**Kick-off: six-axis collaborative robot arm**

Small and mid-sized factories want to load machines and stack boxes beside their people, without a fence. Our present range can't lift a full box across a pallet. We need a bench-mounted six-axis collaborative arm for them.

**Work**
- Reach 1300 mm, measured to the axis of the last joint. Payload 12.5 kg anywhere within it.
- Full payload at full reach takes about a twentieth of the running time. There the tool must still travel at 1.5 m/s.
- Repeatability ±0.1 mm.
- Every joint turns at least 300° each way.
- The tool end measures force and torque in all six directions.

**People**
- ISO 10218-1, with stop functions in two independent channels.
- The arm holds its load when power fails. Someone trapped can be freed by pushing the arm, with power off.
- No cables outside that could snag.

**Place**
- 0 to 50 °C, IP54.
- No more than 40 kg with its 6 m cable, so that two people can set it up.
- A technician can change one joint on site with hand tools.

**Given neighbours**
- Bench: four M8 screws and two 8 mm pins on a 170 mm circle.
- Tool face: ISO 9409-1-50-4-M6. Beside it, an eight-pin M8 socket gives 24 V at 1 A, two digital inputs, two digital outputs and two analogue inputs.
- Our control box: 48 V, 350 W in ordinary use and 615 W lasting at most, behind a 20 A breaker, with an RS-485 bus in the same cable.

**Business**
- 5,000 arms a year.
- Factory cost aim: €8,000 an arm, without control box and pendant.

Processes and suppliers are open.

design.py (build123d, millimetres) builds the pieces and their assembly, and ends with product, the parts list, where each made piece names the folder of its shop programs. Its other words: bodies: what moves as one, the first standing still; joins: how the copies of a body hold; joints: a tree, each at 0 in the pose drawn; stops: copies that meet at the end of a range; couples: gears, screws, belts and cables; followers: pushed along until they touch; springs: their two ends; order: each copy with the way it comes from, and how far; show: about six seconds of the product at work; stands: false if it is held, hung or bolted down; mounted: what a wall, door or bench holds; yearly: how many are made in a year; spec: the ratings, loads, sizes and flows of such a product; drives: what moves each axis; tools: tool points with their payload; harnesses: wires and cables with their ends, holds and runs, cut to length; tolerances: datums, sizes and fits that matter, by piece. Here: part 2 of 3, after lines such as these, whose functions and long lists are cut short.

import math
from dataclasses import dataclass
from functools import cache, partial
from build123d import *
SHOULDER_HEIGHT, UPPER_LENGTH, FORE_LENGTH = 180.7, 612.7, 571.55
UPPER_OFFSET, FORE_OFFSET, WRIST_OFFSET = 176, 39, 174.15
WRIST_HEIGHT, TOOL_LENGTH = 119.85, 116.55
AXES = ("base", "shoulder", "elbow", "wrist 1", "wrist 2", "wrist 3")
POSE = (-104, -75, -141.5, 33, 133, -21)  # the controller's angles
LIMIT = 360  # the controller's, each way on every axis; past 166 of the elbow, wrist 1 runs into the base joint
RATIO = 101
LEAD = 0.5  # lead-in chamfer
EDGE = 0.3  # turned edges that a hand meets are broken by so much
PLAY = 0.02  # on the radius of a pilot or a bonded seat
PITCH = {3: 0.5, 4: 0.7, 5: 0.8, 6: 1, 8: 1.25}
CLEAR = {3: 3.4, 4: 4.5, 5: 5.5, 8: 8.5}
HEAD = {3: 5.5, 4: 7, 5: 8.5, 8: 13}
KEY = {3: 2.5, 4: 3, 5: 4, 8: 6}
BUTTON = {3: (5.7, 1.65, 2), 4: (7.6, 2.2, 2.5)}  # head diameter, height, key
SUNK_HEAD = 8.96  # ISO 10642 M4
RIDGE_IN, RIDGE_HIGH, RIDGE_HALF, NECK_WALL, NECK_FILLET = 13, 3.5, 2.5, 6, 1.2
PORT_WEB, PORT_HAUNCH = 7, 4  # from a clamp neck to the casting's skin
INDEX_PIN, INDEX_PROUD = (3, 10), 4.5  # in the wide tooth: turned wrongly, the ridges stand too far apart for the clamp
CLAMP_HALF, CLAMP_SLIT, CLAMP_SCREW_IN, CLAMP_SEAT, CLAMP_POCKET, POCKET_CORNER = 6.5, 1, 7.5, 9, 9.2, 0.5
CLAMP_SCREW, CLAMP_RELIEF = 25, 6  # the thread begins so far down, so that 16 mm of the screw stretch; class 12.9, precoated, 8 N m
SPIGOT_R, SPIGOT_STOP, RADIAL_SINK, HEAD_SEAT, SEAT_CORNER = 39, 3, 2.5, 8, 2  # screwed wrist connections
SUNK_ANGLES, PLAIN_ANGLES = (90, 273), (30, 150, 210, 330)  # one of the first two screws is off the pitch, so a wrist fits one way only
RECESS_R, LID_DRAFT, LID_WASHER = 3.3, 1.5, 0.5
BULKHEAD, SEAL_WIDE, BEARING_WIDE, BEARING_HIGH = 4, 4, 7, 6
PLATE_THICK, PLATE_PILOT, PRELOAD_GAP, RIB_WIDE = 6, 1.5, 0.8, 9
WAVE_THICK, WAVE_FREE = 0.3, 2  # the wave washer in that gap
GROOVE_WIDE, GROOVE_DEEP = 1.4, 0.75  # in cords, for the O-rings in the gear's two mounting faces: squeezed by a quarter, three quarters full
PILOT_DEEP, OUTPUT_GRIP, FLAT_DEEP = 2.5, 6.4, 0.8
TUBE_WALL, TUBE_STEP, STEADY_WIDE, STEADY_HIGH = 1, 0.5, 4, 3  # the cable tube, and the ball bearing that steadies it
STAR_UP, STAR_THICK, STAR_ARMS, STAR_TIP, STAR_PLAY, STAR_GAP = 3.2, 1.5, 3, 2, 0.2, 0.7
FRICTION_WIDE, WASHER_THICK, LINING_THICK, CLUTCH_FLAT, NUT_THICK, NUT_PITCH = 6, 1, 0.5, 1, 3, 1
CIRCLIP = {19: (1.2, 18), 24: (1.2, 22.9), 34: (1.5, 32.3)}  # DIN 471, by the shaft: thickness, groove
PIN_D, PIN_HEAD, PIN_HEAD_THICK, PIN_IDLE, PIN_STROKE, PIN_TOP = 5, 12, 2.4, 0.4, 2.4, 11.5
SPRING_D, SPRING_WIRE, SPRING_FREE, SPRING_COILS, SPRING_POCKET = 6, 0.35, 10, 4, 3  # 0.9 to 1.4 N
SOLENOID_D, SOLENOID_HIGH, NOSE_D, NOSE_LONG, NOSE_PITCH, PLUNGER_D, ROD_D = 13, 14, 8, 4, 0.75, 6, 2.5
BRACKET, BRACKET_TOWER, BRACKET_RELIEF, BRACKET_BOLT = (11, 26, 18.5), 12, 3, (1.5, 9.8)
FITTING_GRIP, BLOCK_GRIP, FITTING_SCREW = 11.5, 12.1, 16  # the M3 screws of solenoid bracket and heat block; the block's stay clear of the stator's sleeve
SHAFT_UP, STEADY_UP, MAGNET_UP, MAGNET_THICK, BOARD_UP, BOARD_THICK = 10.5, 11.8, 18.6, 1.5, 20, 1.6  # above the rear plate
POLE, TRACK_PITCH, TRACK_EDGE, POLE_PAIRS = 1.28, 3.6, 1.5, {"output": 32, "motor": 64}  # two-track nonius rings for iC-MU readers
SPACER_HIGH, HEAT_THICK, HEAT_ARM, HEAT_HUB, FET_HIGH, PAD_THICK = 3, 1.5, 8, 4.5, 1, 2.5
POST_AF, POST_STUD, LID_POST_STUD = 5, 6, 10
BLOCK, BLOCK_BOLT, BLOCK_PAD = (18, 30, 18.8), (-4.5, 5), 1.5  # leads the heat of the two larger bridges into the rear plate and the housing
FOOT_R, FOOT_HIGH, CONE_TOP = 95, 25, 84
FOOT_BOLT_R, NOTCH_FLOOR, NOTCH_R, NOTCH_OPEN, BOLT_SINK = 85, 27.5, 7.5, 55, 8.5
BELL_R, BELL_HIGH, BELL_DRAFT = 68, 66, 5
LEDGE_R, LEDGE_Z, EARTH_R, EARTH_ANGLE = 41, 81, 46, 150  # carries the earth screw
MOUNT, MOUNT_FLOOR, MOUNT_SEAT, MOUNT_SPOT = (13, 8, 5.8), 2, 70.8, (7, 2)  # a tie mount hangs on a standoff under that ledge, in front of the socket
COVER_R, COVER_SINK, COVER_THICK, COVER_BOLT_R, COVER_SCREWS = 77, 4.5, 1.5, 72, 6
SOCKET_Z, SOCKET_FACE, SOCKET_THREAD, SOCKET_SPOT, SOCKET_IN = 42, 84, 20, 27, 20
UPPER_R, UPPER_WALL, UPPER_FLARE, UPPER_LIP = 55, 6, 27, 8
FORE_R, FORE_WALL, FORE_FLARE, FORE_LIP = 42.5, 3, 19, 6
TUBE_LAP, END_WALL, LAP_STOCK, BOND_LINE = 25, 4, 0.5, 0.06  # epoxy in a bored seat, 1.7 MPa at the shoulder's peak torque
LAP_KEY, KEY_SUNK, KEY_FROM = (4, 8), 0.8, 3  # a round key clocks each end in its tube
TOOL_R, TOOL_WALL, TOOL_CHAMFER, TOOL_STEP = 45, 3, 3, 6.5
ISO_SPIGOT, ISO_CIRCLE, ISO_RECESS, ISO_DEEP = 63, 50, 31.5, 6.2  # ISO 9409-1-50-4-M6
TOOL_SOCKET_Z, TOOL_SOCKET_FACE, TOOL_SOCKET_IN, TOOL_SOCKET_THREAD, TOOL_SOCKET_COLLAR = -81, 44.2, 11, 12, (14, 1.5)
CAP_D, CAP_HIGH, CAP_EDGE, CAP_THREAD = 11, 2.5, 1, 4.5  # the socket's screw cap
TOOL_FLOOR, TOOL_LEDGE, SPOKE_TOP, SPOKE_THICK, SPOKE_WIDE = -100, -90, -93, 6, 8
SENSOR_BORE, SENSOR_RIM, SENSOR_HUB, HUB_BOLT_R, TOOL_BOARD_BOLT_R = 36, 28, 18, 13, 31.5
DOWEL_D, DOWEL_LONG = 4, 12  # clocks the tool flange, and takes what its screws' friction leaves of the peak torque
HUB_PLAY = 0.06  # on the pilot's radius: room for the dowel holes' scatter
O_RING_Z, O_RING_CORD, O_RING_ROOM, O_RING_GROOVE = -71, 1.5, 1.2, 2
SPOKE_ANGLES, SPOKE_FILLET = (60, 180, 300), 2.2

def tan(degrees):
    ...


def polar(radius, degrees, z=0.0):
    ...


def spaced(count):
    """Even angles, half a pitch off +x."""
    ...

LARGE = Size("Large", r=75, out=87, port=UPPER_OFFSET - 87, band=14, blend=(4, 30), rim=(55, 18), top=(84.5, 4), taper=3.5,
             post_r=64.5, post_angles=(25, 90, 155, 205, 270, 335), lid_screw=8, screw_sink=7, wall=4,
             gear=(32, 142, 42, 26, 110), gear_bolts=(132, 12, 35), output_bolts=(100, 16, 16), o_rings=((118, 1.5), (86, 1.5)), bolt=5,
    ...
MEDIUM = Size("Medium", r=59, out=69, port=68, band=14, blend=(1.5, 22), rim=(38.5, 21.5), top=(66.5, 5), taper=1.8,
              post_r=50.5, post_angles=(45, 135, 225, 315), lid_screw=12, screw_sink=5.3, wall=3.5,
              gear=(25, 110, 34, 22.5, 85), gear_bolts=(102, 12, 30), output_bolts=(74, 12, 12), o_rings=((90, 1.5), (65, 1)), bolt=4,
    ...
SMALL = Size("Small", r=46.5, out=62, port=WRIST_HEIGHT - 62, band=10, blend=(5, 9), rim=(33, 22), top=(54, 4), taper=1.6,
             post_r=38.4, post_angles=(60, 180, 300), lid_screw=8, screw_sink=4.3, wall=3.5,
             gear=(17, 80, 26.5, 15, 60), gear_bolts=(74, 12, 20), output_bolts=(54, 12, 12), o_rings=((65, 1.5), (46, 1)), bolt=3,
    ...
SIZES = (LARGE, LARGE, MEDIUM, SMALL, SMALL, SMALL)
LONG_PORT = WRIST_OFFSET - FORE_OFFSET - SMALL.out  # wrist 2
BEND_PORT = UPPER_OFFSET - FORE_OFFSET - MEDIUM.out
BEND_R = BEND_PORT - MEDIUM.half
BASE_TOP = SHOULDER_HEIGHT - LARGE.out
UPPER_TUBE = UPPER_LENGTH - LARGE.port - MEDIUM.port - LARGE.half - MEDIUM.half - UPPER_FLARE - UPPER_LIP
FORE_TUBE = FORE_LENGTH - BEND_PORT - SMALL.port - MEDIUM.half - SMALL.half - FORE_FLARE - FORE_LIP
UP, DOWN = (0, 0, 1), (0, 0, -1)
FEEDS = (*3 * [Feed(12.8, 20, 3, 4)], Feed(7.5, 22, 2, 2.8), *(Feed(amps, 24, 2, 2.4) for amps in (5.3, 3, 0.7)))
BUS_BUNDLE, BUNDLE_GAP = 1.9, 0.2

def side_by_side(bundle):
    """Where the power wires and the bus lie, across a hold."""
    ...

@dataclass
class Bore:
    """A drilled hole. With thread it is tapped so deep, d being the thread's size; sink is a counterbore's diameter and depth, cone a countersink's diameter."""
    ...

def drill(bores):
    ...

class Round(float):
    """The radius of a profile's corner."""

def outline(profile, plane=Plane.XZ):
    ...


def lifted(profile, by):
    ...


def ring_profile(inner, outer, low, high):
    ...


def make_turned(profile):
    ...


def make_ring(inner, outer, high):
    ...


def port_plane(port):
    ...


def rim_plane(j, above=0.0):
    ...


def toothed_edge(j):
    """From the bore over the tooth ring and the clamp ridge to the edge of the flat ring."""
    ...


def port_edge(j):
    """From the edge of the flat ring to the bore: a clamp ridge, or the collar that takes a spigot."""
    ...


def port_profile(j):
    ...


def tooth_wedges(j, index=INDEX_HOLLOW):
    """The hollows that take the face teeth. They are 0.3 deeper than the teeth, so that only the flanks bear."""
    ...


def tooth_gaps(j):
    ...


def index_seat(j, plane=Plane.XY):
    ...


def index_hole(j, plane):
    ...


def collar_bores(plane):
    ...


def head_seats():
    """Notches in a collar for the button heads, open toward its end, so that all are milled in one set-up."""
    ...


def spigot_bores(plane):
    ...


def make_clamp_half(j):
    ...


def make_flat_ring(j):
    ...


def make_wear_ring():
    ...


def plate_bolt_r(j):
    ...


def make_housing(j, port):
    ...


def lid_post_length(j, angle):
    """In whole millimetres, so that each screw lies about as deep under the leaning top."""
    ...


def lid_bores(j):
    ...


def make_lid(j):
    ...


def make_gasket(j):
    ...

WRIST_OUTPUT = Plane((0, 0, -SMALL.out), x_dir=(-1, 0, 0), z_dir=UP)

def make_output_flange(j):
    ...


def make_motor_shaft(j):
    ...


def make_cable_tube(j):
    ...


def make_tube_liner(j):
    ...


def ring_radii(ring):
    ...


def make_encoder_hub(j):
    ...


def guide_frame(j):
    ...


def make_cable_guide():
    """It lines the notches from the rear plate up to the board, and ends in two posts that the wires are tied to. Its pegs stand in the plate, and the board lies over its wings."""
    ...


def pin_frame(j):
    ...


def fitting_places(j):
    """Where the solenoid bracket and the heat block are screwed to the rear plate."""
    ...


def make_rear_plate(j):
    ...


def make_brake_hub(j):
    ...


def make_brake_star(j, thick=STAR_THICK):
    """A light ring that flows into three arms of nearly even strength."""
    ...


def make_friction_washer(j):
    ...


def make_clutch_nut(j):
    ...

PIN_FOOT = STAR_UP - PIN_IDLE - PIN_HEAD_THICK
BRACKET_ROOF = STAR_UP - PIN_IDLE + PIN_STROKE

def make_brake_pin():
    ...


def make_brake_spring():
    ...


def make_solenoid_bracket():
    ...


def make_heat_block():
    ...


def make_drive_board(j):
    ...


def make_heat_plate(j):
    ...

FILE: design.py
# ================================================================ base, tubes, elbow bend and tool
def base_profile():
    j, bell_top = LARGE, BELL_R - BELL_HIGH * tan(BELL_DRAFT)
    return [(BELL_R - COVER_SINK * tan(BELL_DRAFT), COVER_SINK), (COVER_R, COVER_SINK), (COVER_R, 0, LEAD), (FOOT_R, 0, LEAD), (FOOT_R, FOOT_HIGH), (j.r, CONE_TOP),
            (j.r, BASE_TOP - j.half, EDGE), *lifted(port_edge(j)[1:], BASE_TOP), (j.mouth_r, LEDGE_Z, 1), (LEDGE_R, LEDGE_Z, LEAD), (LEDGE_R, BELL_HIGH + 5), (bell_top, BELL_HIGH)]


def cover_bores():
    return [Bore(polar(COVER_BOLT_R, a, COVER_SINK), UP, 3, 9, thread=7.5) for a in spaced(COVER_SCREWS)]


def make_base_cover(thick, opening=0):
    """With an opening, it is the cover's gasket."""
    with BuildPart() as cover:
        with BuildSketch():
            Circle(COVER_R - 0.5)
            with Locations([b.at[:2] for b in cover_bores()]):
                Circle(CLEAR[3] / 2, mode=Mode.SUBTRACT)
            if opening:
                Circle(opening, mode=Mode.SUBTRACT)
        extrude(amount=thick)
    return cover.part


def foot_bores():
    return [Bore(polar(FOOT_BOLT_R, a, NOTCH_FLOOR), DOWN, CLEAR[8], NOTCH_FLOOR, sink=(HEAD[8] + 1, BOLT_SINK)) for a in spaced(4)]


def dowel_bores():
    return [Bore(polar(FOOT_BOLT_R, a), UP, 8, 10, reamed=True) for a in (0, 180)]


def base_socket_bore():
    sink = FOOT_R - SOCKET_FACE
    return Bore((0, FOOT_R, SOCKET_Z), (0, -1, 0), SOCKET_THREAD, sink + 29, thread=sink + 26, fine=1.5, sink=(SOCKET_SPOT, sink))


def mount_bore():
    return Bore((0, EARTH_R, MOUNT_SEAT - MOUNT_SPOT[1]), UP, 3, MOUNT_SPOT[1] + POST_STUD + 2, thread=MOUNT_SPOT[1] + POST_STUD + 1, sink=MOUNT_SPOT)


def base_top_bores():
    return [index_hole(LARGE, Plane.XY.offset(BASE_TOP)), Bore(polar(EARTH_R, EARTH_ANGLE, LEDGE_Z), DOWN, 4, 12, thread=9)]


def make_base():
    with BuildPart() as base:
        revolve(outline(base_profile()), Axis.Z)
        add(Pos(0, 0, BASE_TOP) * tooth_wedges(LARGE), mode=Mode.SUBTRACT)
        apex = -NOTCH_R / math.sin(math.radians(NOTCH_OPEN))
        with BuildSketch(mode=Mode.PRIVATE) as notch:
            Polygon((apex, 0), (apex + 25, -25 * tan(NOTCH_OPEN)), (apex + 25, 25 * tan(NOTCH_OPEN)), align=None)
            fillet(notch.vertices().sort_by(Axis.X)[0], NOTCH_R)
        with BuildSketch(Plane.XY.offset(NOTCH_FLOOR)):
            with PolarLocations(FOOT_BOLT_R, 4, 45):
                add(notch.sketch)
        extrude(amount=BASE_TOP, mode=Mode.SUBTRACT)
        drill([*foot_bores(), *base_top_bores(), *dowel_bores(), *cover_bores(), base_socket_bore(), mount_bore()])
    return base.part


def lap_seat_r(tube_r, wall):
    return tube_r - wall + LAP_STOCK


def tube_end_profile(j, tube_r, wall, flare):
    """A flared end, from the middle of its flat ring; its lap is bonded in the tube."""
    seam, lap = j.half + flare, lap_seat_r(tube_r, wall) - BOND_LINE
    bore = lap - END_WALL
    skin = [(j.r, j.half, EDGE), (j.r, j.half + 1.5, Round(1)), (tube_r, seam - 0.2 * flare, Round(0.4 * flare)), (tube_r, seam), (lap, seam), (lap, seam + TUBE_LAP, LEAD), (bore, seam + TUBE_LAP)]
    if not j.clamped:
        return [(SPIGOT_R - 7, 0.5 - j.half), (SPIGOT_R - PLAY, 0.5 - j.half, LEAD), (SPIGOT_R - PLAY, j.half), *skin, (bore, seam), (SPIGOT_R - 7, j.half)]
    return [*toothed_edge(j)[1:-1], (j.neck_r, j.half, Round(NECK_FILLET)), *skin, (bore, max(seam, j.half + PORT_WEB + PORT_HAUNCH)), (j.mouth_r, j.half + PORT_WEB)]


def lap_key_place(j, tube_r, wall, flare):
    return Pos(lap_seat_r(tube_r, wall) - KEY_SUNK, 0, j.half + flare + KEY_FROM)


TUBE_ENDS = {"Upper arm shoulder end": (LARGE, UPPER_R, UPPER_WALL, UPPER_FLARE), "Upper arm elbow end": (MEDIUM, UPPER_R, UPPER_WALL, UPPER_LIP),
             "Forearm elbow end": (MEDIUM, FORE_R, FORE_WALL, FORE_FLARE), "Forearm wrist end": (SMALL, FORE_R, FORE_WALL, FORE_LIP)}


def make_tube_end(j, *sizes):
    with BuildPart() as end:
        revolve(outline(tube_end_profile(j, *sizes)), Axis.Z)
        if j.clamped:
            add(tooth_gaps(j), mode=Mode.SUBTRACT)
        drill([index_seat(j)] if j.clamped else spigot_bores(Plane.XY))
        with BuildSketch(Plane(lap_key_place(j, *sizes).position + (-LAP_KEY[0] / 2, 0, LAP_KEY[1] / 2), x_dir=UP, z_dir=(1, 0, 0))):
            SlotCenterToCenter(LAP_KEY[1], LAP_KEY[0])
        extrude(amount=LAP_KEY[0], mode=Mode.SUBTRACT)
    return end.part


TUBES = {"Upper arm tube": (UPPER_R, UPPER_WALL, UPPER_TUBE, 1), "Forearm tube": (FORE_R, FORE_WALL, FORE_TUBE, -1)}
SEAT_DEEP, KEYWAY_DEEP = TUBE_LAP + 1, KEY_FROM + LAP_KEY[1] + 1


def make_arm_tube(tube_r, wall, long, far_side):
    """Each end has a bored seat with a keyway; the far one lies toward far_side."""
    seat = lap_seat_r(tube_r, wall)
    foot = [(tube_r - wall, SEAT_DEEP), (seat, SEAT_DEEP), (seat, 0, 0.3), (tube_r, 0)]
    with BuildPart() as tube:
        revolve(outline(foot + [(r, long - z, *more) for r, z, *more in foot[::-1]], Plane.YZ), Axis.Z)
        with Locations((seat - KEY_SUNK, 0, 0), (far_side * (seat - KEY_SUNK), 0, long)):
            Cylinder(LAP_KEY[0] / 2, 2 * KEYWAY_DEEP, mode=Mode.SUBTRACT)
    return tube.part


BEND_PORTS = (Plane.XY.offset(BEND_PORT), port_plane(BEND_PORT))


def bend_body(radius):
    with BuildPart() as bend:
        with BuildSketch(Plane.XY.offset(BEND_R)):
            Circle(radius)
        revolve(axis=Axis((BEND_R, 0, BEND_R), (0, -1, 0)), revolution_arc=90)
    return bend.part


def bend_room():
    j = MEDIUM
    with BuildPart() as room:
        add(bend_body(j.room_r))
        for plane in BEND_PORTS:
            split(bisect_by=plane.offset(-j.half - PORT_WEB), keep=Keep.BOTTOM)
        for plane in BEND_PORTS:
            add(Solid.make_cylinder(j.mouth_r, 2 * j.band, plane.offset(-j.half - PORT_WEB - 1)))
    return room.part


def make_elbow_bend():
    r, shoulder = MEDIUM.r, -MEDIUM.half
    broken_edge = make_turned([(r - 2 * EDGE, shoulder + EDGE), (r + EDGE, shoulder + EDGE), (r + EDGE, shoulder - 2 * EDGE)])
    with BuildPart() as bend:
        add(bend_body(r))
        for plane in BEND_PORTS:
            add(plane * broken_edge, mode=Mode.SUBTRACT)
            add(plane * make_turned(port_profile(MEDIUM)))
            add(plane * tooth_wedges(MEDIUM), mode=Mode.SUBTRACT)
        add(bend_room(), mode=Mode.SUBTRACT)
        drill([index_hole(MEDIUM, plane) for plane in BEND_PORTS])
    return bend.part


def sensor_profile():
    """The wall stands 0.5 inside the tool flange, so that the load goes through the spokes; an O-ring shuts the gap."""
    floor, low, high = TOOL_R - TOOL_WALL - O_RING_ROOM, O_RING_Z - O_RING_GROOVE / 2, O_RING_Z + O_RING_GROOVE / 2
    wall, under, edge = TOOL_R - TOOL_WALL - 0.5, SPOKE_TOP - SPOKE_THICK, lifted(port_edge(SMALL), -SMALL.out)
    return [(0, TOOL_FLOOR - 1.5), (SENSOR_HUB - HUB_PLAY, TOOL_FLOOR - 1.5, 0.3), (SENSOR_HUB - HUB_PLAY, under), (wall, under, LEAD),
            (wall, low), (floor, low), (floor, high), (wall, high), (wall, edge[0][1]), *edge,
            (SENSOR_BORE, TOOL_LEDGE), (SENSOR_RIM, TOOL_LEDGE), (SENSOR_RIM, SPOKE_TOP), (0, SPOKE_TOP)]


def spoke_windows():
    with BuildSketch() as windows:
        Circle(SENSOR_RIM - 0.5)
        Circle(SENSOR_HUB + 0.5, mode=Mode.SUBTRACT)
        with PolarLocations(SENSOR_RIM / 2, len(SPOKE_ANGLES), SPOKE_ANGLES[0]):
            Rectangle(SENSOR_RIM, SPOKE_WIDE, mode=Mode.SUBTRACT)
        fillet(windows.edges().filter_by(GeomType.LINE).vertices(), SPOKE_FILLET)
    return windows.sketch


def sensor_bores():
    return [*(Bore(polar(HUB_BOLT_R, a, SPOKE_TOP), DOWN, CLEAR[4], 9, sink=(HEAD[4] + 0.5, 3)) for a in spaced(6)),
            Bore((HUB_BOLT_R, 0, SPOKE_TOP), DOWN, DOWEL_D, 9, reamed=True),
            *(Bore(polar(TOOL_BOARD_BOLT_R, a, TOOL_LEDGE), DOWN, 3, 11.5, thread=10.5) for a in SPOKE_ANGLES)]


def socket_way():
    return Bore((TOOL_R, 0, TOOL_SOCKET_Z), (-1, 0, 0), TOOL_SOCKET_THREAD + 2, 10)


def make_sensor_body():
    with BuildPart() as sensor:
        revolve(outline(sensor_profile()), Axis.Z)
        extrude(Pos(0, 0, SPOKE_TOP) * spoke_windows(), -SPOKE_THICK, mode=Mode.SUBTRACT)
        add(WRIST_OUTPUT * head_seats(), mode=Mode.SUBTRACT)
        drill([*sensor_bores(), *collar_bores(WRIST_OUTPUT), socket_way()])
    return sensor.part


def tool_profile():
    face, back, bore = -TOOL_LENGTH, -SMALL.out - SMALL.half - 0.3, TOOL_R - TOOL_WALL
    return [(0, face + ISO_DEEP), (ISO_RECESS / 2, face + ISO_DEEP), (ISO_RECESS / 2, face, LEAD), (ISO_SPIGOT / 2, face, 1), (ISO_SPIGOT / 2, face + TOOL_STEP),
            (TOOL_R, face + TOOL_STEP, TOOL_CHAMFER), (TOOL_R, back), (bore, back, LEAD), (bore, TOOL_FLOOR), (SENSOR_HUB, TOOL_FLOOR, 0.3),
            (SENSOR_HUB, TOOL_FLOOR - 1.5), (0, TOOL_FLOOR - 1.5)]


def tool_face_bores():
    return [*(Bore(polar(ISO_CIRCLE / 2, a, -TOOL_LENGTH), UP, 6, 11, thread=9, cone=7.5) for a in spaced(4)),
            Bore(polar(ISO_CIRCLE / 2, 0, -TOOL_LENGTH), UP, 6, ISO_DEEP, cone=7, reamed=True)]


def tool_hub_bores():
    return [*(Bore(polar(HUB_BOLT_R, a, TOOL_FLOOR - 1.5), DOWN, 4, 6.8, thread=5.7) for a in spaced(6)),
            Bore((HUB_BOLT_R, 0, TOOL_FLOOR - 1.5), DOWN, DOWEL_D, DOWEL_D + 0.5, reamed=True)]


def tool_socket_bore():
    return Bore((TOOL_R, 0, TOOL_SOCKET_Z), (-1, 0, 0), TOOL_SOCKET_THREAD, 6, thread=5, fine=0.5, sink=(TOOL_SOCKET_COLLAR[0] + 1, TOOL_R - TOOL_SOCKET_FACE))


def make_tool_flange():
    with BuildPart() as flange:
        revolve(outline(tool_profile()), Axis.Z)
        drill([*tool_face_bores(), *tool_hub_bores(), tool_socket_bore()])
    return flange.part


# ================================================================ bought parts
# They have their mounting sizes, but no teeth, balls, rollers, windings or contacts
# Disc springs, wave washers, clutch linings, encoder rings, grommets and lid standoffs are ordered to size from their makers
def raceway(j, gap):
    middle, r = (j.gear_front + j.gear_back - 3) / 2, j.spline_r - PLAY + gap
    return [(r, middle - 3), (r + 3, middle), (r, middle + 3)]


def o_ring_groove(bore, cord, face):
    r = (bore + cord) / 2
    return ring_profile(r - GROOVE_WIDE * cord / 2, r + GROOVE_WIDE * cord / 2, face - GROOVE_DEEP * cord, face + GROOVE_DEEP * cord)


def make_flexspline(j):
    """The hat-shaped flexspline with the outer ring of the crossed roller bearing."""
    race, cup, back = raceway(j, 0.05), j.pitch_r - 0.1, j.gear_back
    bore = race[0][0]
    with BuildPart() as part:
        revolve(outline([(j.gear_r - PLAY, back, LEAD), (j.gear_r - PLAY, j.gear_front), (bore, j.gear_front), *race, (bore, back - 2), (cup, back - 2),
                         (cup, j.gear_face + 2), (cup - 0.9, j.gear_face + 2), (cup - 0.9, back - 1), (bore + 1, back - 1), (bore + 1, back)]), Axis.Z)
        revolve(outline(o_ring_groove(*j.o_rings[0], back)), Axis.Z, mode=Mode.SUBTRACT)
        drill([Bore(polar(j.gear_bolts[0] / 2, a, back), DOWN, CLEAR[j.bolt], j.gear[3]) for a in spaced(j.gear_bolts[1])])
    return part.part


def spline_bores(j):
    return [Bore(polar(j.output_bolts[0] / 2, a, j.gear_face), UP, j.bolt, 2.5 * j.bolt) for a in spaced(j.output_bolts[1])]


def make_circular_spline(j):
    """The circular spline with the inner ring of the crossed roller bearing."""
    race = raceway(j, 0)
    with BuildPart() as part:
        revolve(outline([(j.pitch_r, j.gear_face), (race[0][0], j.gear_face, LEAD), *race, (race[0][0], j.gear_back - 3), (j.pitch_r + 1.5, j.gear_back - 3),
                         (j.pitch_r + 1.5, j.cam[1]), (j.pitch_r, j.cam[1])]), Axis.Z)
        revolve(outline(o_ring_groove(*j.o_rings[1], j.gear_face)), Axis.Z, mode=Mode.SUBTRACT)
        drill(spline_bores(j))
    return part.part


def make_wave_generator(j):
    with BuildPart() as part:
        with BuildSketch(Plane.XY.offset(j.cam[0])):
            Circle(j.pitch_r - 1.1)
            Circle(j.cam_r, mode=Mode.SUBTRACT)
            with Locations((j.cam_r - FLAT_DEEP + PLAY, 0)):
                Rectangle(1, j.shaft_r, align=(Align.MIN, Align.CENTER))
        extrude(amount=j.cam[1] - j.cam[0])
    return part.part


def make_stator(j):
    bore, outer, low = j.motor[1] / 2, j.stator_r - PLAY, j.stack - j.motor[3]
    inner, winding = bore + 1, j.stator_r - 2.5
    return make_turned([(bore, j.stack), (inner, j.stack), (inner, low, 1.5), (winding, low, 1.5), (winding, j.stack), (outer, j.stack, LEAD), (outer, j.stack_top),
                        (winding, j.stack_top), (winding, j.winding_top, 1), (inner, j.winding_top, 1), (inner, j.stack_top), (bore, j.stack_top)])


def make_rotor(j):
    return make_turned([(j.rotor_r, j.stack), (j.motor[1] / 2 - 0.5, j.stack), (j.motor[1] / 2 - 0.5, j.stack_top), (j.rotor_r, j.stack_top, LEAD)])


def make_bearing_ring(inner, outer, wide=BEARING_WIDE, edge=0.3):
    return make_turned([(*corner, edge) for corner in ring_profile(inner, outer, 0, wide)])


def make_seal(r, high):
    lip, outer = r - 0.2, r + high + 0.1
    return make_turned([(lip, 1), (r + 1, 0.6), (r + 1.6, SEAL_WIDE - 1.2), (outer - 1.2, SEAL_WIDE - 1.2), (outer - 1.2, 0), (outer, 0), (outer, SEAL_WIDE, 0.4), (r + 0.7, SEAL_WIDE), (lip, 1.8)])


def make_circlip(r):
    """DIN 471 pattern: widest at the back, with two lugs at the gap."""
    thick, groove = CIRCLIP[2 * r]
    with BuildPart() as clip:
        with BuildSketch():
            with Locations((-0.6, 0)):
                Circle(r + 1.6)
            with Locations([(r + 1.2, y) for y in (-3, 3)]):
                Circle(2)
                Circle(0.8, mode=Mode.SUBTRACT)
            Circle(groove / 2, mode=Mode.SUBTRACT)
            Rectangle(2 * r, 2.4, align=(Align.MIN, Align.CENTER), mode=Mode.SUBTRACT)
        extrude(amount=thick)
    return clip.part


def make_wave_spring(inner, outer, high, thick, waves):
    wave = lambda r: Edge.make_spline([Vector(polar(r, a / waves, (high - thick) * (1 - math.cos(math.radians(a))) / 2)) for a in range(0, 360 * waves, 45)], periodic=True)
    with BuildPart() as spring:
        add(Solid.extrude(Face.make_surface_from_curves(wave(inner), wave(outer)), (0, 0, thick)))
    return spring.part


def make_disc_spring(inner, outer, high, thick):
    return make_turned([(inner, 0), (outer, high - thick), (outer, high), (inner, thick)])


def make_output_encoder_ring(j):
    """From the rear plate's top; its steel hub stands on the bearing's inner ring."""
    bore, hub, rim, foot, back = j.tube / 2 + PLAY, j.tube / 2 + 1, ring_radii("output")[1], STEADY_UP + STEADY_WIDE, MAGNET_UP - MAGNET_THICK
    return make_turned([(bore, foot, 0.3), (hub, foot), (hub, back), (rim, back), (rim, MAGNET_UP), (bore, MAGNET_UP)])


PLUNGER = (4, SOLENOID_HIGH - PIN_STROKE - 1.5)  # its ends above the solenoid's shoulder, pulled in


def make_solenoid():
    """Its nose is screwed home in the bracket, which cools it, with thread lock. Its leads leave the end face, and reach their plug at whatever angle it stops."""
    way, room, top = ROD_D / 2 + 0.05, PLUNGER_D / 2 + 0.05, SOLENOID_HIGH - 1
    return make_turned([(way, -NOSE_LONG), (NOSE_D / 2, -NOSE_LONG), (NOSE_D / 2, 0), (SOLENOID_D / 2, 0), (SOLENOID_D / 2, SOLENOID_HIGH, 1),
                        (way, SOLENOID_HIGH), (way, top), (room, top), (room, PLUNGER[0]), (way, PLUNGER[0])])


def make_plunger():
    """Its rod only bears on the brake pin's end; a finger on its tail frees the brake."""
    tip, tail, rod, (low, high) = PIN_TOP - BRACKET[2], SOLENOID_HIGH + 0.5, ROD_D / 2, PLUNGER
    return make_turned([(0, tip), (rod, tip), (rod, low), (PLUNGER_D / 2, low), (PLUNGER_D / 2, high), (rod, high), (rod, tail), (0, tail)])


def make_grommet(bore, hole):
    """One bore for the power wires and one for the bus; it is slit, so that it goes round wires that have their plugs."""
    seat, lip, top = hole / 2, hole / 2 + 0.7, HEAT_THICK + 1.5
    with BuildPart() as grommet:
        revolve(outline([(0, -1.5), (lip, -1.5), (lip, 0), (seat, 0), (seat, HEAT_THICK), (lip, HEAT_THICK), (lip, top), (0, top)]), Axis.Z)
        for d, y in zip((bore, BUS_BUNDLE), side_by_side(bore)):
            with Locations((0, y, 0)):
                Cylinder(d / 2, 4 * top, mode=Mode.SUBTRACT)
        with Locations((0, side_by_side(bore)[1], 0)):
            Box(0.1, hole, 4 * top, align=(Align.CENTER, Align.MIN, Align.CENTER), mode=Mode.SUBTRACT)
    return grommet.part


def make_tie_mount():
    """A saddle with a tunnel for the tie, over a sunk screw."""
    on_foot = (Align.CENTER, Align.CENTER, Align.MIN)
    with BuildPart() as mount:
        Box(*MOUNT, align=on_foot)
        with Locations((0, 0, MOUNT[2] - 2.1)):
            Box(MOUNT[0], 3, 1.1, align=on_foot, mode=Mode.SUBTRACT)
        drill([Bore((0, 0, MOUNT[2]), DOWN, 3.2, MOUNT[2], sink=(6, MOUNT[2] - MOUNT_FLOOR))])
    return mount.part


def make_block(long, wide, high):
    with BuildPart() as block:
        Box(long, wide, high, align=(Align.CENTER, Align.CENTER, Align.MIN))
    return block.part


def make_screw(kind, d, length):
    shank = [(0, -length), (d / 2, -length), (d / 2, 0)]
    if kind == "ISO4762":
        head, top, key = [(HEAD[d] / 2, 0), (HEAD[d] / 2, d)], d, KEY[d]
    elif kind == "ISO7380":
        wide, top, key = BUTTON[d]
        head = [(wide / 2, 0), (wide / 2, 0.15 * top), (0.38 * wide, 0.7 * top), (0.22 * wide, top)]
    else:
        shank[2], head, top, key = (d / 2, (d - SUNK_HEAD) / 2), [(SUNK_HEAD / 2, 0)], 0, BUTTON[d][2]
    with BuildPart() as screw:
        revolve(outline([*shank, *head, (0, top)]), Axis.Z)
        with BuildSketch(Plane.XY.offset(top)):
            RegularPolygon(key / 2, 6, major_radius=False)
        extrude(amount=-0.55 * key, mode=Mode.SUBTRACT)
    return screw.part


def post_thread(length):
    return min(length - 2.5, 10)


def make_post(length, stud):
    with BuildPart() as post:
        with BuildSketch():
            RegularPolygon(POST_AF / 2, 6, major_radius=False, rotation=30)
        extrude(amount=length)
        Cylinder(1.5, stud, align=(Align.CENTER, Align.CENTER, Align.MAX))
        drill([Bore((0, 0, length), DOWN, 3, post_thread(length))])
    return post.part


def make_o_ring(r, cord):
    with BuildPart() as ring:
        Torus(r, cord / 2)
    return ring.part


def make_dowel(d, long):
    r = d / 2 + 0.005  # m6
    return make_turned([(0, 0), (r, 0, 0.3), (r, long, 0.3), (0, long)])


def make_tool_socket():
    """IEC 61076-2-104, female: the plug's M8 x 1 sleeve screws in round the contact carrier."""
    (wide, high), shank = TOOL_SOCKET_COLLAR, TOOL_SOCKET_THREAD / 2
    with BuildPart() as socket:
        revolve(outline([(0, -TOOL_SOCKET_IN), (shank, -TOOL_SOCKET_IN), (shank, 0), (wide / 2, 0), (wide / 2, high, LEAD), (4, high, 0.3), (4, high - 7),
                         (2.6, high - 7), (2.6, high - 0.5), (0, high - 0.5)]), Axis.Z)
        drill([Bore(polar(r, a, high), DOWN, 0.7, 5) for r, a in [(0, 0), *((1.7, a) for a in spaced(7))]])
    return socket.part


def make_socket_cap():
    return make_turned([(0, 0), (3, 0), (3, -CAP_THREAD), (4, -CAP_THREAD), (4, 0), (CAP_D / 2, 0), (CAP_D / 2, CAP_HIGH, Round(CAP_EDGE)), (0, CAP_HIGH)])


def make_panel_socket(thread, inside, wide, high):
    # sold with a seal under its shoulder, which is drawn as part of the shoulder
    mouth = thread / 2 - 1
    return make_turned([(0, -inside), (thread / 2, -inside), (thread / 2, 0), (wide / 2, 0), (wide / 2, high, 1), (mouth, high), (mouth, high / 3), (0, high / 3)])


# ================================================================ where the joints stand
def next_housing(output, reach):
    return output * Plane((0, 0, -reach), x_dir=UP, z_dir=(-1, 0, 0)).location


def joint_frames():
    out1 = Pos(0, 0, SHOULDER_HEIGHT)
    case1 = out1 * Rot(Z=POSE[0] - 90)
    out2 = case1 * port_plane(UPPER_OFFSET).location
    case2 = out2 * Rot(Z=POSE[1] + 90)
    case3 = case2 * Pos(UPPER_LENGTH, 0, 0) * Rot(Z=180)
    out3 = case3 * Rot(Z=POSE[2] + 180)
    bend = out3 * Pos(0, 0, FORE_OFFSET - UPPER_OFFSET)
    case4 = bend * Plane((FORE_LENGTH, 0, 0), x_dir=(-1, 0, 0), z_dir=DOWN).location
    out4 = case4 * Rot(Z=90 - POSE[3])
    case5 = next_housing(out4, WRIST_OFFSET - FORE_OFFSET)
    out5 = case5 * Rot(Z=180 - POSE[4])
    case6 = next_housing(out5, WRIST_HEIGHT)
    out6 = case6 * Rot(Z=-POSE[5])
    return (case1, case2, case3, case4, case5, case6), (out1, out2, out3, out4, out5, out6), bend


CASES, OUTPUTS, BEND = joint_frames()
PORTS = (LARGE.port, LARGE.port, MEDIUM.port, SMALL.port, LONG_PORT, SMALL.port)
PORT_FRAMES = [case * port_plane(port).location for case, port in zip(CASES, PORTS)]
LINKS = ("foot", "shoulder link", "upper arm", "forearm", "wrist 1 link", "wrist 2 link", "tool")
CASE_LINKS = (LINKS[1], LINKS[2], *LINKS[2:6])  # the first two housings turn on their outputs
OUTPUT_LINKS = (LINKS[0], LINKS[1], *LINKS[3:])


def spot(frame, *point):
    return [round(v, 4) for v in (frame * Pos(*point)).position]


def way(frame, *direction):
    return [round(v, 7) for v in (frame * Pos(*direction)).position - frame.position]


# ================================================================ the pieces
GREY, BLUE, BLACK, BRIGHT = "#7b7872 paint", "#8db6c8 plastic", "black rubber", "aluminium"
WROUGHT, STRONG, CAST, SHEET = "aluminium 6061-T6", "aluminium 7075-T6", "aluminium A356", "aluminium 5052-H32"
pieces, makers, places = {}, {}, {}
bodies = {link: [] for link in LINKS}
joins, joints, couples, followers, stops, springs, drives = [], [], [], [], [], [], []
parts = [{} for _ in AXES]  # the copies in each joint


def made(name, material, finish, *maker, **facts):
    pieces[name], makers[name] = {"folder": name.lower().replace(" ", "_"), "material": material, "finish": finish, **facts}, partial(*maker)
    return name


def bought(name, sold_as, *maker, **facts):
    pieces[name], makers[name] = {"bought": sold_as, **facts}, partial(*maker)
    return name


def thread(male, d, start, end, pitch=None):
    return {"male": male, "d": d, "pitch": pitch or PITCH[d], "from": list(start), "to": list(end)}


def screw(name, kind, d, length, **facts):
    return bought(name, f"{kind} M{d}x{length}", make_screw, kind, d, length, **facts)


def dowel(name, d, length):
    return bought(name, f"ISO2338 {d}x{length}", make_dowel, d, length)


def post(name, length, stud):
    return bought(name, f"hexagon standoff M3 x {length}, male-female, 5 mm across flats", make_post, length, stud, material="brass C360", finish="brass",
                  threads=[thread(True, 3, (0, 0, 0), (0, 0, -stud)), thread(False, 3, (0, 0, length), (0, 0, length - post_thread(length)))])


def place(name, body, at):
    places.setdefault(name, []).append(at)
    copy = f"{name}-{len(places[name])}"
    bodies.setdefault(body, []).append(copy)
    return copy


def put(copies, frame=None, direction=UP, travel=60):
    step = {"put": [copies] if isinstance(copies, str) else list(copies)}
    return step if frame is None else {**step, "from": way(frame, *direction), "travel": travel}


def stretched_on(ring):
    return {"put": [ring], "in_place": "opened"}  # a closed rubber ring, stretched over its piece before the next one is fitted and then drawn into place


def group(name, steps, frame, direction=UP, travel=60):
    return [{"group": name, "steps": steps}, put("@" + name, frame, direction, travel)]


FLIP = Rot(X=180)

def fit_motor(k):
    """Housing, stator, shaft, bearings and rear plate of joint k; gives their steps of assembly."""
    j, frame, case, rotor, c = SIZES[k], CASES[k], CASE_LINKS[k], f"{AXES[k]} rotor", parts[k]
    n, far = j.name, 2.2 * j.r
    motor = f"frameless servo motor {j.motor[0]} x {j.motor[2]}, 48 V, {j.motor_torque[0]} N m rated, {j.motor_torque[1]} N m peak"
    bearing, steel = f"BEARING 68{j.shaft[0] // 5:02}", {}
    if j is LARGE:
        bearing, steel = "deep groove ball bearing 6807 2RS, 35 x 47 x 7", {"material": "bearing steel 100Cr6", "finish": "steel"}
    c["housing"] = place(made(f"{n} housing" if PORTS[k] == j.port else "Wrist 2 housing", CAST, GREY, make_housing, j, PORTS[k]), case, frame)
    c["stator"] = place(bought(f"{n} stator", motor, make_stator, j, material="electrical steel M270-35A", finish="copper", grams=j.grams[3]), case, frame)
    c["rotor"] = place(bought(f"{n} rotor", motor, make_rotor, j, material="steel C45", finish="blackened steel", grams=j.grams[4]), rotor, frame)
    tail = thread(True, j.shaft[0], (0, 0, j.plate + SHAFT_UP), (0, 0, j.clutch_top), NUT_PITCH)
    c["shaft"] = place(made(f"{n} motor shaft", "alloy steel 42CrMo4", "steel", make_motor_shaft, j, threads=[tail]), rotor, frame)
    seal = place(shaft_seal(f"{n} motor seal", j.shaft_r, j.seal_high), case, frame * Pos(Z=j.gear_back + 0.5))
    inner = bought(f"{n} bearing inner ring", bearing, make_bearing_ring, j.shaft_r, j.shaft_r + 1.9, **steel)
    outer = bought(f"{n} bearing outer ring", bearing, make_bearing_ring, j.shaft_r + 2.1, j.bearing_r, **steel)
    front, rear = ([place(inner, rotor, frame * Pos(Z=z)), place(outer, case, frame * Pos(Z=z))] for z in (j.front_bearing, j.rear_bearing))
    washer = bought(f"{n} bearing wave washer", f"wave washer for a {2 * j.bearing_r:g} mm bearing, {j.preload[0]} waves, free height {WAVE_FREE}, {j.preload[1]} N or more as fitted",
                    make_wave_spring, j.bearing_r - 2.4, j.bearing_r - 0.2, PRELOAD_GAP + 0.1, WAVE_THICK, j.preload[0], material="spring steel", finish="blackened steel", flexible=True)
    washer = place(washer, case, frame * Pos(Z=j.rear_bearing + BEARING_WIDE))
    c["plate"] = place(made(f"{n} rear plate", WROUGHT, BRIGHT, make_rear_plate, j), case, frame)
    bolt = screw(f"Rear plate screw M{j.plate_bolt}, thread lock", "ISO4762", j.plate_bolt, 2 * j.plate_bolt + 4)
    bolts = [place(bolt, case, frame * Pos(polar(plate_bolt_r(j), a, j.plate))) for a in j.plate_angles]
    # the front bearing's retaining compound cures with the rear plate screwed down and the shaft's nose on a centring plug in the gear seat, within 0.01 of its axis
    joins.extend([[c["stator"], c["housing"], "glue"], [c["rotor"], c["shaft"], "glue"], [seal, c["housing"], "press"], [front[1], c["housing"], "glue"],
                  [front[0], c["shaft"], "glue"], [rear[0], c["shaft"], "glue"]])
    return [put(c["housing"]), put(c["stator"], frame, UP, far), put(seal, frame, DOWN, far), put(front, frame, UP, far),
            *group(f"{AXES[k]} shaft", [put(c["shaft"]), put(c["rotor"], frame, DOWN, far), put(rear, frame)], frame, UP, far),
            put(washer, frame, UP, far), put(c["plate"], frame, UP, far), put(bolts, frame, UP, far)]


def shaft_seal(name, r, high):
    return bought(name, f"rotary shaft seal {2 * r:g} x {2 * (r + high):g} x {SEAL_WIDE} NBR", make_seal, r, high, material="rubber NBR", finish=BLACK)


def gear_seal(name, bore, cord, body, face):
    """An O-ring in the groove under a face of the gear."""
    ring = bought(name, f"ORING {bore}x{cord}", make_o_ring, (bore + cord) / 2, cord, material="rubber NBR", finish=BLACK)
    return place(ring, body, face * Pos(Z=-GROOVE_DEEP * cord / 2))


def retaining_ring(name, r):
    return bought(name, f"DIN 471 circlip for a {2 * r:g} mm shaft", make_circlip, r, material="spring steel", finish="blackened steel", flexible=True)


def encoder_ring(name, ring, *maker):
    pairs = POLE_PAIRS[ring]
    return bought(name, f"absolute magnetic encoder ring, nonius {pairs}/{pairs - 1} pole pairs, {POLE} mm poles, on a steel back", *maker, material="stainless steel 430", finish="blackened steel")


def fit_brake(k):
    """The brake star slips between two dry linings, above the joint's peak torque and below the gear's momentary limit. Over it, the motor's encoder ring."""
    j, frame, rotor, c = SIZES[k], CASES[k], f"{AXES[k]} rotor", parts[k]
    n, clutch, bore, rim, far = j.name, f"{AXES[k]} brake clutch", j.shaft_r + 0.1, j.shaft_r + FRICTION_WIDE, 1.2 * j.r
    hub = place(made(f"{n} brake hub", "free-cutting steel 11SMnPb30", "blackened steel", make_brake_hub, j), rotor, frame)
    c["star"] = place(made(f"{n} brake star", "alloy steel 42CrMo4", "blackened steel", make_brake_star, j), clutch, frame * Pos(Z=j.star) * Rot(Z=j.pin[1] + 180 / STAR_ARMS))
    washer = made(f"{n} friction washer", "spring steel", "blackened steel", make_friction_washer, j)
    washers = [place(washer, rotor, frame * Pos(Z=z)) for z in (j.clutch_foot, j.clutch_top - WASHER_THICK)]
    lining = bought(f"{n} clutch lining", f"dry friction lining {j.shaft[0] + 1} x {2 * j.star_r:g} x {LINING_THICK}, friction 0.35", make_ring, j.shaft_r + 0.5, j.star_r, LINING_THICK,
                    material="phenolic laminate", finish="#5a4632 plastic")
    linings = [place(lining, rotor, frame * Pos(Z=z)) for z in (j.star - LINING_THICK, j.star + STAR_THICK)]
    spring = bought(f"{n} clutch disc spring", f"disc spring {j.shaft[0]} x {2 * rim - 2:g} x {j.disc}, free height {1.8 * j.disc:.2f}, sets the brake to slip at {j.clutch[1]:g} N m",
                    make_disc_spring, bore, rim - 1, j.disc_high + 0.2, j.disc, material="spring steel", finish="blackened steel", flexible=True)
    spring = place(spring, rotor, frame * Pos(Z=j.clutch_top - 0.1))  # drawn 0.1 into washer and nut, short of its free height
    nut = place(made(f"{n} clutch nut", "free-cutting steel 11SMnPb30", "blackened steel", make_clutch_nut, j, threads=[thread(False, j.shaft[0], (0, 0, 0), (0, 0, NUT_THICK), NUT_PITCH)]),
                rotor, frame * Pos(Z=j.nut))  # set against a torque gauge to within a tenth, with thread lock
    c["encoder hub"] = place(made(f"{n} encoder hub", WROUGHT, BRIGHT, make_encoder_hub, j), rotor, frame * Pos(Z=j.plate))
    ring = place(encoder_ring("Motor encoder ring", "motor", make_ring, *ring_radii("motor"), MAGNET_THICK), rotor, frame * Pos(Z=j.plate + MAGNET_UP - MAGNET_THICK))
    joins.extend([[c["encoder hub"], c["shaft"], "press"], [ring, c["encoder hub"], "glue"], *([*pair, "glue"] for pair in zip(linings, washers))])
    joints.append({"name": clutch, "type": "hinge", "on": rotor, "moves": clutch, "at": spot(frame, 0, 0, j.star), "axis": way(frame, *UP), "holds_by": [linings[1], c["star"]]})
    return [*(put(copy, frame, UP, far) for copy in (hub, washers[0], linings[0], c["star"], linings[1], washers[1], spring, nut)),
            *group(f"{AXES[k]} motor encoder", [put(c["encoder hub"]), put(ring, frame)], frame, UP, far)]


def index_pin(j, flange, body, frame):
    pin = place(dowel("Index pin", *INDEX_PIN), body, frame * Pos(index_seat(j).at) * Pos(Z=-INDEX_PROUD))
    joins.append([pin, flange, "press"])
    return put(pin, frame, DOWN)


def fit_gear(k):
    """The strain wave gear, the output flange with its cable tube, and the output's encoder ring."""
    j, frame, out, c = SIZES[k], CASES[k], OUTPUTS[k], parts[k]
    n, case, output, rotor, far = j.name, CASE_LINKS[k], OUTPUT_LINKS[k], f"{AXES[k]} rotor", 2.2 * j.r
    gear = f"strain wave reducer size {j.gear[0]}, ratio {RATIO - 1}, hollow hat type with crossed roller bearing"
    steel = {"material": "alloy steel 42CrMo4", "finish": "steel"}
    tapped = [thread(False, j.bolt, b.at, (*b.at[:2], b.at[2] + b.depth)) for b in spline_bores(j)]
    c["flexspline"] = place(bought(f"{n} flexspline", gear, make_flexspline, j, grams=j.grams[0], **steel), case, frame)
    c["spline"] = place(bought(f"{n} circular spline", gear, make_circular_spline, j, grams=j.grams[1], threads=tapped, **steel), output, out)
    c["cam"] = place(bought(f"{n} wave generator", gear, make_wave_generator, j, grams=j.grams[2], **steel), rotor, frame)
    back_seal = gear_seal(f"{n} housing O-ring", *j.o_rings[0], case, frame * Pos(Z=j.gear_back))
    face_seal = gear_seal(f"{n} flange O-ring", *j.o_rings[1], output, out * Pos(Z=j.gear_face) * FLIP)
    bolt = screw(f"{n} gear screw, thread lock", "ISO4762", j.bolt, j.gear_bolts[2])
    gear_bolts = [place(bolt, case, frame * Pos(polar(j.gear_bolts[0] / 2, a, j.gear_front)) * FLIP) for a in spaced(j.gear_bolts[1])]
    clip = place(retaining_ring(f"{n} cam circlip", j.cam_r), rotor, frame * Pos(Z=j.cam[0] - j.clip_thick))
    c["flange"] = place(made(f"{n} output flange", WROUGHT, BRIGHT, make_output_flange, j), output, out)
    seal = place(shaft_seal(f"{n} output seal", j.nose_r, j.seal_high), output, out * Pos(Z=j.gear_face - 0.5) * FLIP)
    tube = place(made(f"{n} cable tube", WROUGHT, BRIGHT, make_cable_tube, j), output, out * Pos(Z=j.tube_foot))
    liner = place(made(f"{n} tube liner", "PTFE", "white plastic", make_tube_liner, j, set=True), output, out * Pos(Z=j.tube_foot))
    bolt = screw(f"{n} output screw, thread lock", "ISO4762", j.bolt, j.output_bolts[2])
    flange_bolts = [place(bolt, output, out * Pos(polar(j.output_bolts[0] / 2, a, j.gear_face - OUTPUT_GRIP)) * FLIP) for a in spaced(j.output_bolts[1])]
    r, ground = j.tube / 2, {"material": "bearing steel 100Cr6", "finish": "steel"}
    bearing = f"deep groove ball bearing {6702 if j.clamped else 6701} ZZ, {j.tube} x {j.tube + 2 * STEADY_HIGH} x {STEADY_WIDE}"
    steady = [place(bought(f"Tube bearing {j.tube} mm {side} ring", bearing, make_bearing_ring, *radii, STEADY_WIDE, 0.2, **ground), body, out * Pos(Z=j.plate + STEADY_UP))
              for side, radii, body in (("inner", (r, r + 1.2), output), ("outer", (r + 1.4, r + STEADY_HIGH), rotor))]
    ring = place(encoder_ring(f"Output encoder ring {j.tube} mm", "output", make_output_encoder_ring, j), output, out * Pos(Z=j.plate))
    # retaining compound fills the play of the wave generator's seat and flat; the encoder ring has a weaker grade, and comes off with a puller
    joins.extend([[c["cam"], c["shaft"], "glue"], [seal, c["flange"], "press"], [tube, c["flange"], "glue"], [liner, tube, "stake"], [ring, tube, "glue"]])
    pinned = [index_pin(j, c["flange"], output, out * Pos(Z=-j.out))] if j.clamped else []
    unit = [put([c["flexspline"], c["spline"], c["cam"]]), put(back_seal, frame), put(face_seal, frame, DOWN)]  # grease keeps the O-rings in their grooves
    lined = group(f"{AXES[k]} cable tube", [put(tube), put(liner, frame, UP, far + 20)], frame)
    return [*group(f"{AXES[k]} gear", unit, frame, DOWN, far), put(gear_bolts, frame, DOWN, far), put(clip, frame, DOWN, far),
            *group(f"{AXES[k]} output", [put(c["flange"]), put(seal, frame), *lined], frame, DOWN, far), put(flange_bolts, frame, DOWN), *pinned,
            put(steady, frame), put(ring, frame)]


def fit_catch(k):
    """The brake pin with its spring, bracket and solenoid, and the heat block, all on the rear plate."""
    j, frame, case, c = SIZES[k], CASES[k], CASE_LINKS[k], parts[k]
    catch, core, seat = f"{AXES[k]} brake pin", f"{AXES[k]} solenoid", frame * pin_frame(j)
    # 48 V for 50 ms pulls it in with 1.7 N or more; a tenth of that, pulsed, holds it with 0.35 W
    solenoid = f"tubular push solenoid {SOLENOID_D} x {SOLENOID_HIGH}, 12 V 2 W, {PIN_STROKE} mm stroke"
    spring = place(made("Brake pin spring", "spring steel", "steel", make_brake_spring), case, seat * Pos(Z=-SPRING_POCKET))
    pin = place(made("Brake pin", "alloy steel 42CrMo4", "steel", make_brake_pin), catch, seat)
    bracket = place(made("Solenoid bracket", WROUGHT, BRIGHT, make_solenoid_bracket), case, seat)
    coil = bought("Solenoid", solenoid, make_solenoid, material="mild steel S235", finish="#2456b0 paint", grams=11, threads=[thread(True, NOSE_D, (0, 0, 0), (0, 0, -NOSE_LONG), NOSE_PITCH)])
    c["solenoid"] = place(coil, case, seat * Pos(Z=BRACKET[2]))
    plunger = place(bought("Solenoid plunger", solenoid, make_plunger, material="mild steel S235", finish="steel", grams=2), core, seat * Pos(Z=BRACKET[2]))
    block = [place(made("Heat block", WROUGHT, BRIGHT, make_heat_block), case, frame * Pos(j.bridge_x, 0, j.plate))] if j.clamped else []
    pad = [place(thermal_pad("Heat block pad", *BLOCK[:2], BLOCK_PAD), case, frame * Pos(j.bridge_x, 0, j.plate + BLOCK[2])) for _ in block]
    bolt = screw("Fitting screw, thread lock", "ISO4762", 3, FITTING_SCREW)
    bolts = [place(bolt, case, frame * at * Pos(Z=grip)) for at, grip in zip(fitting_places(j), 2 * [FITTING_GRIP] + 2 * [BLOCK_GRIP])]
    joins.extend([*pair, "glue"] for pair in zip(pad, block))
    # drawn with power on; without it the spring lifts the head between the star's arms
    joints.extend({"name": body, "type": "slide", "on": case, "moves": body, "at": spot(seat, 0, 0, z), "axis": way(frame, *UP), "range": [0, PIN_STROKE]}
                  for body, z in ((catch, BRACKET_ROOF), (core, BRACKET[2])))
    followers.append({"joint": catch, "between": [pin, plunger], "toward": 1})
    stops.extend([{"joint": core, "at": 0, "between": [plunger, c["solenoid"]]}, {"joint": catch, "at": PIN_STROKE, "between": [pin, bracket]}])
    springs.append({"copy": spring, "from": [case, spot(seat, 0, 0, -SPRING_POCKET)], "to": [catch, spot(seat, 0, 0, PIN_FOOT)]})
    return [put(copies, frame) for copies in (spring, pin, bracket, *block, bolts, *pad, [c["solenoid"], plunger])]


def thermal_pad(name, *sizes):
    return bought(name, "thermal pad {} x {} x {}, 3 W/mK".format(*sizes), make_block, *sizes, material="silicone", finish="grey rubber")


def grommet_frame(j):
    """Turned so that each of its bores lies toward its wires' plug."""
    (x0, y0, _), (x1, y1, _) = j.sockets["tube bus"], j.sockets["tube power"]
    return Pos(Z=j.heat) * Rot(Z=round(math.degrees(math.atan2(y1 - y0, x1 - x0))) - 90)


def fit_board(k):
    """The cable guide, the drive board, the heat plate and the posts for the lid."""
    j, frame, case, c = SIZES[k], CASES[k], CASE_LINKS[k], parts[k]
    n = j.name
    on_posts = lambda name, z: [place(name(a), case, frame * Rot(Z=a) * Pos(j.post_r, 0, z)) for a in j.post_angles]
    posts = on_posts(lambda a: post("Board standoff", BOARD_UP, POST_STUD), j.plate)
    c["board"] = place(made(f"{n} drive board", "FR4", "#16324f plastic", make_drive_board, j), case, frame * Pos(Z=j.board))
    pad = thermal_pad("Wide thermal pad" if j.clamped else "Thermal pad", *j.bridge, PAD_THICK)
    pad = place(pad, case, frame * Pos(j.bridge_x, 0, j.board_top + FET_HIGH))
    spacer = bought("Board spacer", f"round spacer 3.2 x 5 x {SPACER_HIGH}", make_ring, 1.6, POST_AF / 2, SPACER_HIGH, material=WROUGHT, finish=BRIGHT)
    spacers = on_posts(lambda a: spacer, j.board_top)
    c["heat"] = place(made(f"{n} heat plate", SHEET, BRIGHT, make_heat_plate, j), case, frame * Pos(Z=j.heat))
    bore = FEEDS[k if k < 2 else k + 1].bundle
    grommet = bought(f"{n} grommet", f"slit rubber grommet {j.plug_hole:g} x {HEAT_THICK}, bores {bore} and {BUS_BUNDLE}", make_grommet, bore, j.plug_hole, material="rubber NBR", finish=BLACK)
    c["grommet"] = place(grommet, case, frame * grommet_frame(j))
    c["guide"] = place(made("Cable guide", "PA6", "black plastic", make_cable_guide), case, frame * guide_frame(j))
    c["posts"] = on_posts(lambda a: post(f"Lid standoff {lid_post_length(j, a)} mm", lid_post_length(j, a), LID_POST_STUD), j.heat + HEAT_THICK)
    joins.extend([[pad, c["heat"], "glue"], [c["guide"], c["plate"], "press"]])  # the pad is self-adhesive
    return [*(put(copies, frame) for copies in (posts, c["guide"], c["board"], spacers)),
            *group(f"{AXES[k]} heat plate", [put(c["heat"]), put(c["grommet"], frame), put(pad, frame, DOWN)], frame), put(c["posts"], frame)]


def fit_lid(k):
    j, frame, case = SIZES[k], CASES[k], CASE_LINKS[k]
    gasket = place(made(f"{j.name} lid gasket", "foam", BLACK, make_gasket, j), case, frame * rim_plane(j).location)
    lid = place(made(f"{j.name} lid", "PC-ABS", BLUE, make_lid, j), case, frame)
    bolt = screw(f"Lid screw M3x{j.lid_screw}", "ISO7380", 3, j.lid_screw, finish="zinc steel")
    washer = bought("Lid sealing washer", f"nylon sealing washer 3 x 6 x {LID_WASHER}", make_ring, 1.5, 3, LID_WASHER, material="nylon PA66", finish="grey plastic")
    washers, bolts = ([place(name, case, frame * Pos(b.at) * Pos(Z=z)) for b in lid_bores(j)] for name, z in ((washer, 0), (bolt, LID_WASHER)))
    joins.append([gasket, lid, "glue"])
    return [*group(f"{AXES[k]} lid", [put(lid), put(gasket, frame, DOWN)], frame), put(washers, frame), put(bolts, frame)]


def build_joint(k):
    j, name, c = SIZES[k], AXES[k], parts[k]
    hinge = {"type": "hinge", "at": spot(CASES[k], 0, 0, (j.gear_front + j.gear_back) / 2), "axis": way(CASES[k], *(UP if k < 3 else DOWN))}
    joints.append({"name": name, "on": LINKS[k], "moves": LINKS[k + 1], **hinge, "range": [-LIMIT - POSE[k], LIMIT - POSE[k]]})
    joints.append({"name": f"{name} rotor", "on": CASE_LINKS[k], "moves": f"{name} rotor", **hinge})
    steps = fit_motor(k) + fit_brake(k) + fit_gear(k) + fit_catch(k) + fit_board(k)
    couples.append({"follows": f"{name} rotor", "drive": name, "ratio": -RATIO if k < 2 else RATIO, "between": [c["cam"], c["flexspline" if k < 2 else "spline"]], "unit": True})
    # "rated" is the gear's figure at full speed. With the payload at full reach, shoulder and elbow stand between rated and peak, and must speed up gently.
    drives.append({"joint": name, "by": [c["stator"], c["rotor"]], "rated": j.torque[0], "peak": j.torque[1], "speed": j.speed, "brake": True})
    return steps


def flat_ring(j, body, frame):
    """Stretched over the connection, it lies between the two parts' shoulders."""
    return stretched_on(place(made(f"{j.name} flat ring", "rubber NBR", BLACK, make_flat_ring, j), body, frame))


def clamp(j, body, frame, *flanges):
    """Two half clamps wedge the toothed flanges together, under a flat ring."""
    half, bolt = made(f"{j.name} clamp half", STRONG, BRIGHT, make_clamp_half, j), screw("Clamp screw 12.9, thread lock", "ISO4762", 5, CLAMP_SCREW)
    sides = (frame, frame * Rot(Z=180))
    halves = [place(half, body, side) for side in sides]
    bolts = [place(bolt, body, side * Pos(j.r - CLAMP_SCREW_IN, CLAMP_SEAT, 0) * Rot(X=-90)) for side in sides]
    joins.extend([h, flange, "clamp"] for h in halves for flange in flanges)
    return [*(put(copy, side, (0, 1, 0), j.r) for copies in (halves, bolts) for copy, side in zip(copies, sides)), flat_ring(j, body, frame)]


def screw_on(body, frame):
    """Six radial screws through a collar into a spigot, the countersunk ones first, under a flat ring."""
    sunk, plain = screw("Countersunk wrist screw, thread lock", "ISO10642", 4, 12), screw("Wrist screw, thread lock", "ISO7380", 4, 10)
    seats = [(sunk, a, 0) for a in SUNK_ANGLES] + [(plain, a, RADIAL_SINK) for a in PLAIN_ANGLES]
    return [*(put(place(bolt, body, frame * Rot(Z=a) * Pos(SMALL.seat_r - deep, 0, 0) * Rot(Y=90)), frame, polar(1, a), 20) for bolt, a, deep in seats),
            flat_ring(SMALL, body, frame)]


def wear_ring(k):
    ring = place(made("Wear ring", "acetal (POM)", "#d9d9d4 plastic", make_wear_ring), CASE_LINKS[k], CASES[k] * Pos(Z=SMALL.end))
    return put(ring, CASES[k], DOWN)


def arm_tube(name, body, frames):
    """A tube with its two flared ends; gives the ends and the steps."""
    ends, steps = [], []
    for kind, frame in zip((kind for kind in TUBE_ENDS if kind.startswith(name)), frames):
        j, *_, flare = sizes = TUBE_ENDS[kind]
        if not ends:
            tube = place(made(f"{name} tube", WROUGHT, BRIGHT, make_arm_tube, *TUBES[f"{name} tube"]), body, frame * Pos(Z=j.half + flare))
        end = place(made(kind, WROUGHT, BRIGHT, make_tube_end, *sizes), body, frame)
        key = place(dowel("Tube key", *LAP_KEY), body, frame * lap_key_place(*sizes))
        pinned = [index_pin(j, end, body, frame)] if j.clamped else []
        joins.append([end, tube, "glue"])
        ends.append(end)
        steps += group(kind.lower(), [put(end), put(key, frame, (1, 0, 0)), *pinned], frame, DOWN)
    return ends, group(f"{body} tube", [put(tube), *steps], frames[0])


# Each spoke has a shear bridge on its top, for the force across it, and one on its flank, for the force along the tool's axis: six signals for six loads
GAUGE, GAUGE_R = (4, 4, 0.3), (SENSOR_HUB + SENSOR_RIM) / 2 - 0.8  # in the middle of the flat between the fillets
GAUGE_PLACES = (Pos(GAUGE_R, 0, SPOKE_TOP), Pos(GAUGE_R, SPOKE_WIDE / 2, SPOKE_TOP - SPOKE_THICK / 2) * Rot(X=-90))
TOOL_BOARD_UP, GAUGE_WAY, TIE_AT, TIE_SPAN = 1, (4, 6.5), (-12, 6), 6  # the gauges' plugs pass slots in the board; a tie through two holes holds the cable
TOOL_SOCKETS, GAUGE_SOCKETS = {"power": (-18, 17, 0), "bus": (-9.5, 25, 0), "tool": (17, 0, 90)}, (-6.6, 12.6)  # the latter, to each side of a spoke
TOOL_NETS = ["AI0", "AI1", "DI1", "DI0", "+24V", "DO1", "DO0", "GND"]


def gauge_nets(k):
    return ["+3V3", f"GAUGE{k}A", f"GAUGE{k}B", "GND"]


def make_tool_board():
    with BuildPart() as board:
        with BuildSketch():
            Circle(SENSOR_BORE - 0.6)
            with PolarLocations(GAUGE_R, len(SPOKE_ANGLES), SPOKE_ANGLES[0]):
                with Locations((0, SPOKE_WIDE / 2 - 1)):
                    SlotCenterToCenter(*GAUGE_WAY, rotation=90, mode=Mode.SUBTRACT)
            with Locations([(TIE_AT[0] + side * TIE_SPAN / 2, TIE_AT[1]) for side in (1, -1)]):
                Circle(1.5, mode=Mode.SUBTRACT)
            with PolarLocations(TOOL_BOARD_BOLT_R, len(SPOKE_ANGLES), SPOKE_ANGLES[0]):
                Circle(1.6, mode=Mode.SUBTRACT)
        extrude(amount=BOARD_THICK)
    return board.part


def build_tool():
    frame, body, board_z = OUTPUTS[5], LINKS[6], TOOL_LEDGE + TOOL_BOARD_UP
    flange = place(made("Tool flange", WROUGHT, BRIGHT, make_tool_flange), body, frame)
    sensor = place(made("Force sensor body", STRONG, BRIGHT, make_sensor_body), body, frame)
    gauge = bought("Strain gauge", "foil strain gauge, full shear bridge with grids at 45 degrees, 1000 ohm", make_block, *GAUGE, material="phenolic laminate", finish="#c98a2b plastic")
    gauges = [place(gauge, body, frame * Rot(Z=a) * at) for a in SPOKE_ANGLES for at in GAUGE_PLACES]
    bolt = screw("Sensor screw, thread lock", "ISO4762", 4, 10)
    bolts = [place(bolt, body, frame * Pos(b.at) * Pos(Z=-b.sink[1])) for b in sensor_bores() if b.sink]
    on_ledge = lambda name, z: [place(name, body, frame * Pos(polar(TOOL_BOARD_BOLT_R, a, z))) for a in SPOKE_ANGLES]
    spacers = on_ledge(bought("Tool board spacer", f"round spacer 3.2 x 5 x {TOOL_BOARD_UP}", make_ring, 1.6, POST_AF / 2, TOOL_BOARD_UP, material=WROUGHT, finish=BRIGHT), TOOL_LEDGE)
    board = place(made("Tool board", "FR4", "#16324f plastic", make_tool_board), body, frame * Pos(Z=board_z))
    board_bolts = on_ledge(screw("Tool board screw", "ISO7380", 3, 8), board_z + BOARD_THICK)
    socket = bought("Tool socket", "M8 panel socket, female, 8 pins, sealed, with leads", make_tool_socket, material="brass C360", finish="steel", grams=6,
                    threads=[thread(True, TOOL_SOCKET_THREAD, (0, 0, 0), (0, 0, -TOOL_SOCKET_IN), 0.5), thread(False, 8, (0, 0, TOOL_SOCKET_COLLAR[1]), (0, 0, -4), 1)])
    socket = place(socket, body, frame * Pos(TOOL_SOCKET_FACE, 0, TOOL_SOCKET_Z) * Rot(Y=90))
    cap = bought("Tool socket cap", "sealing cap for an M8 socket", make_socket_cap, material="nylon PA66", finish="black plastic", threads=[thread(True, 8, (0, 0, 0), (0, 0, -CAP_THREAD), 1)])
    cap = place(cap, body, frame * Pos(TOOL_SOCKET_FACE + TOOL_SOCKET_COLLAR[1], 0, TOOL_SOCKET_Z) * Rot(Y=90))
    seal = bought("Tool O-ring", f"ORING 80x{O_RING_CORD}", make_o_ring, TOOL_R - TOOL_WALL - O_RING_ROOM / 2, O_RING_CORD, material="rubber NBR", finish=BLACK)
    seal = place(seal, body, frame * Pos(Z=O_RING_Z))
    hole = tool_hub_bores()[-1]
    pin = place(dowel("Sensor dowel", DOWEL_D, DOWEL_LONG), body, frame * Pos(hole.at) * Pos(Z=-hole.depth))
    joins.extend([[g, sensor, "glue"] for g in gauges] + [[pin, sensor, "press"]])  # m6 in H7 is only a light drive fit
    return [put(flange), *group("force sensor", [put(sensor), put(gauges, frame), stretched_on(seal)], frame),
            *(put(copies, frame) for copies in (pin, bolts, spacers, board, board_bolts)), put(socket, frame, (1, 0, 0)), put(cap, frame, (1, 0, 0))]
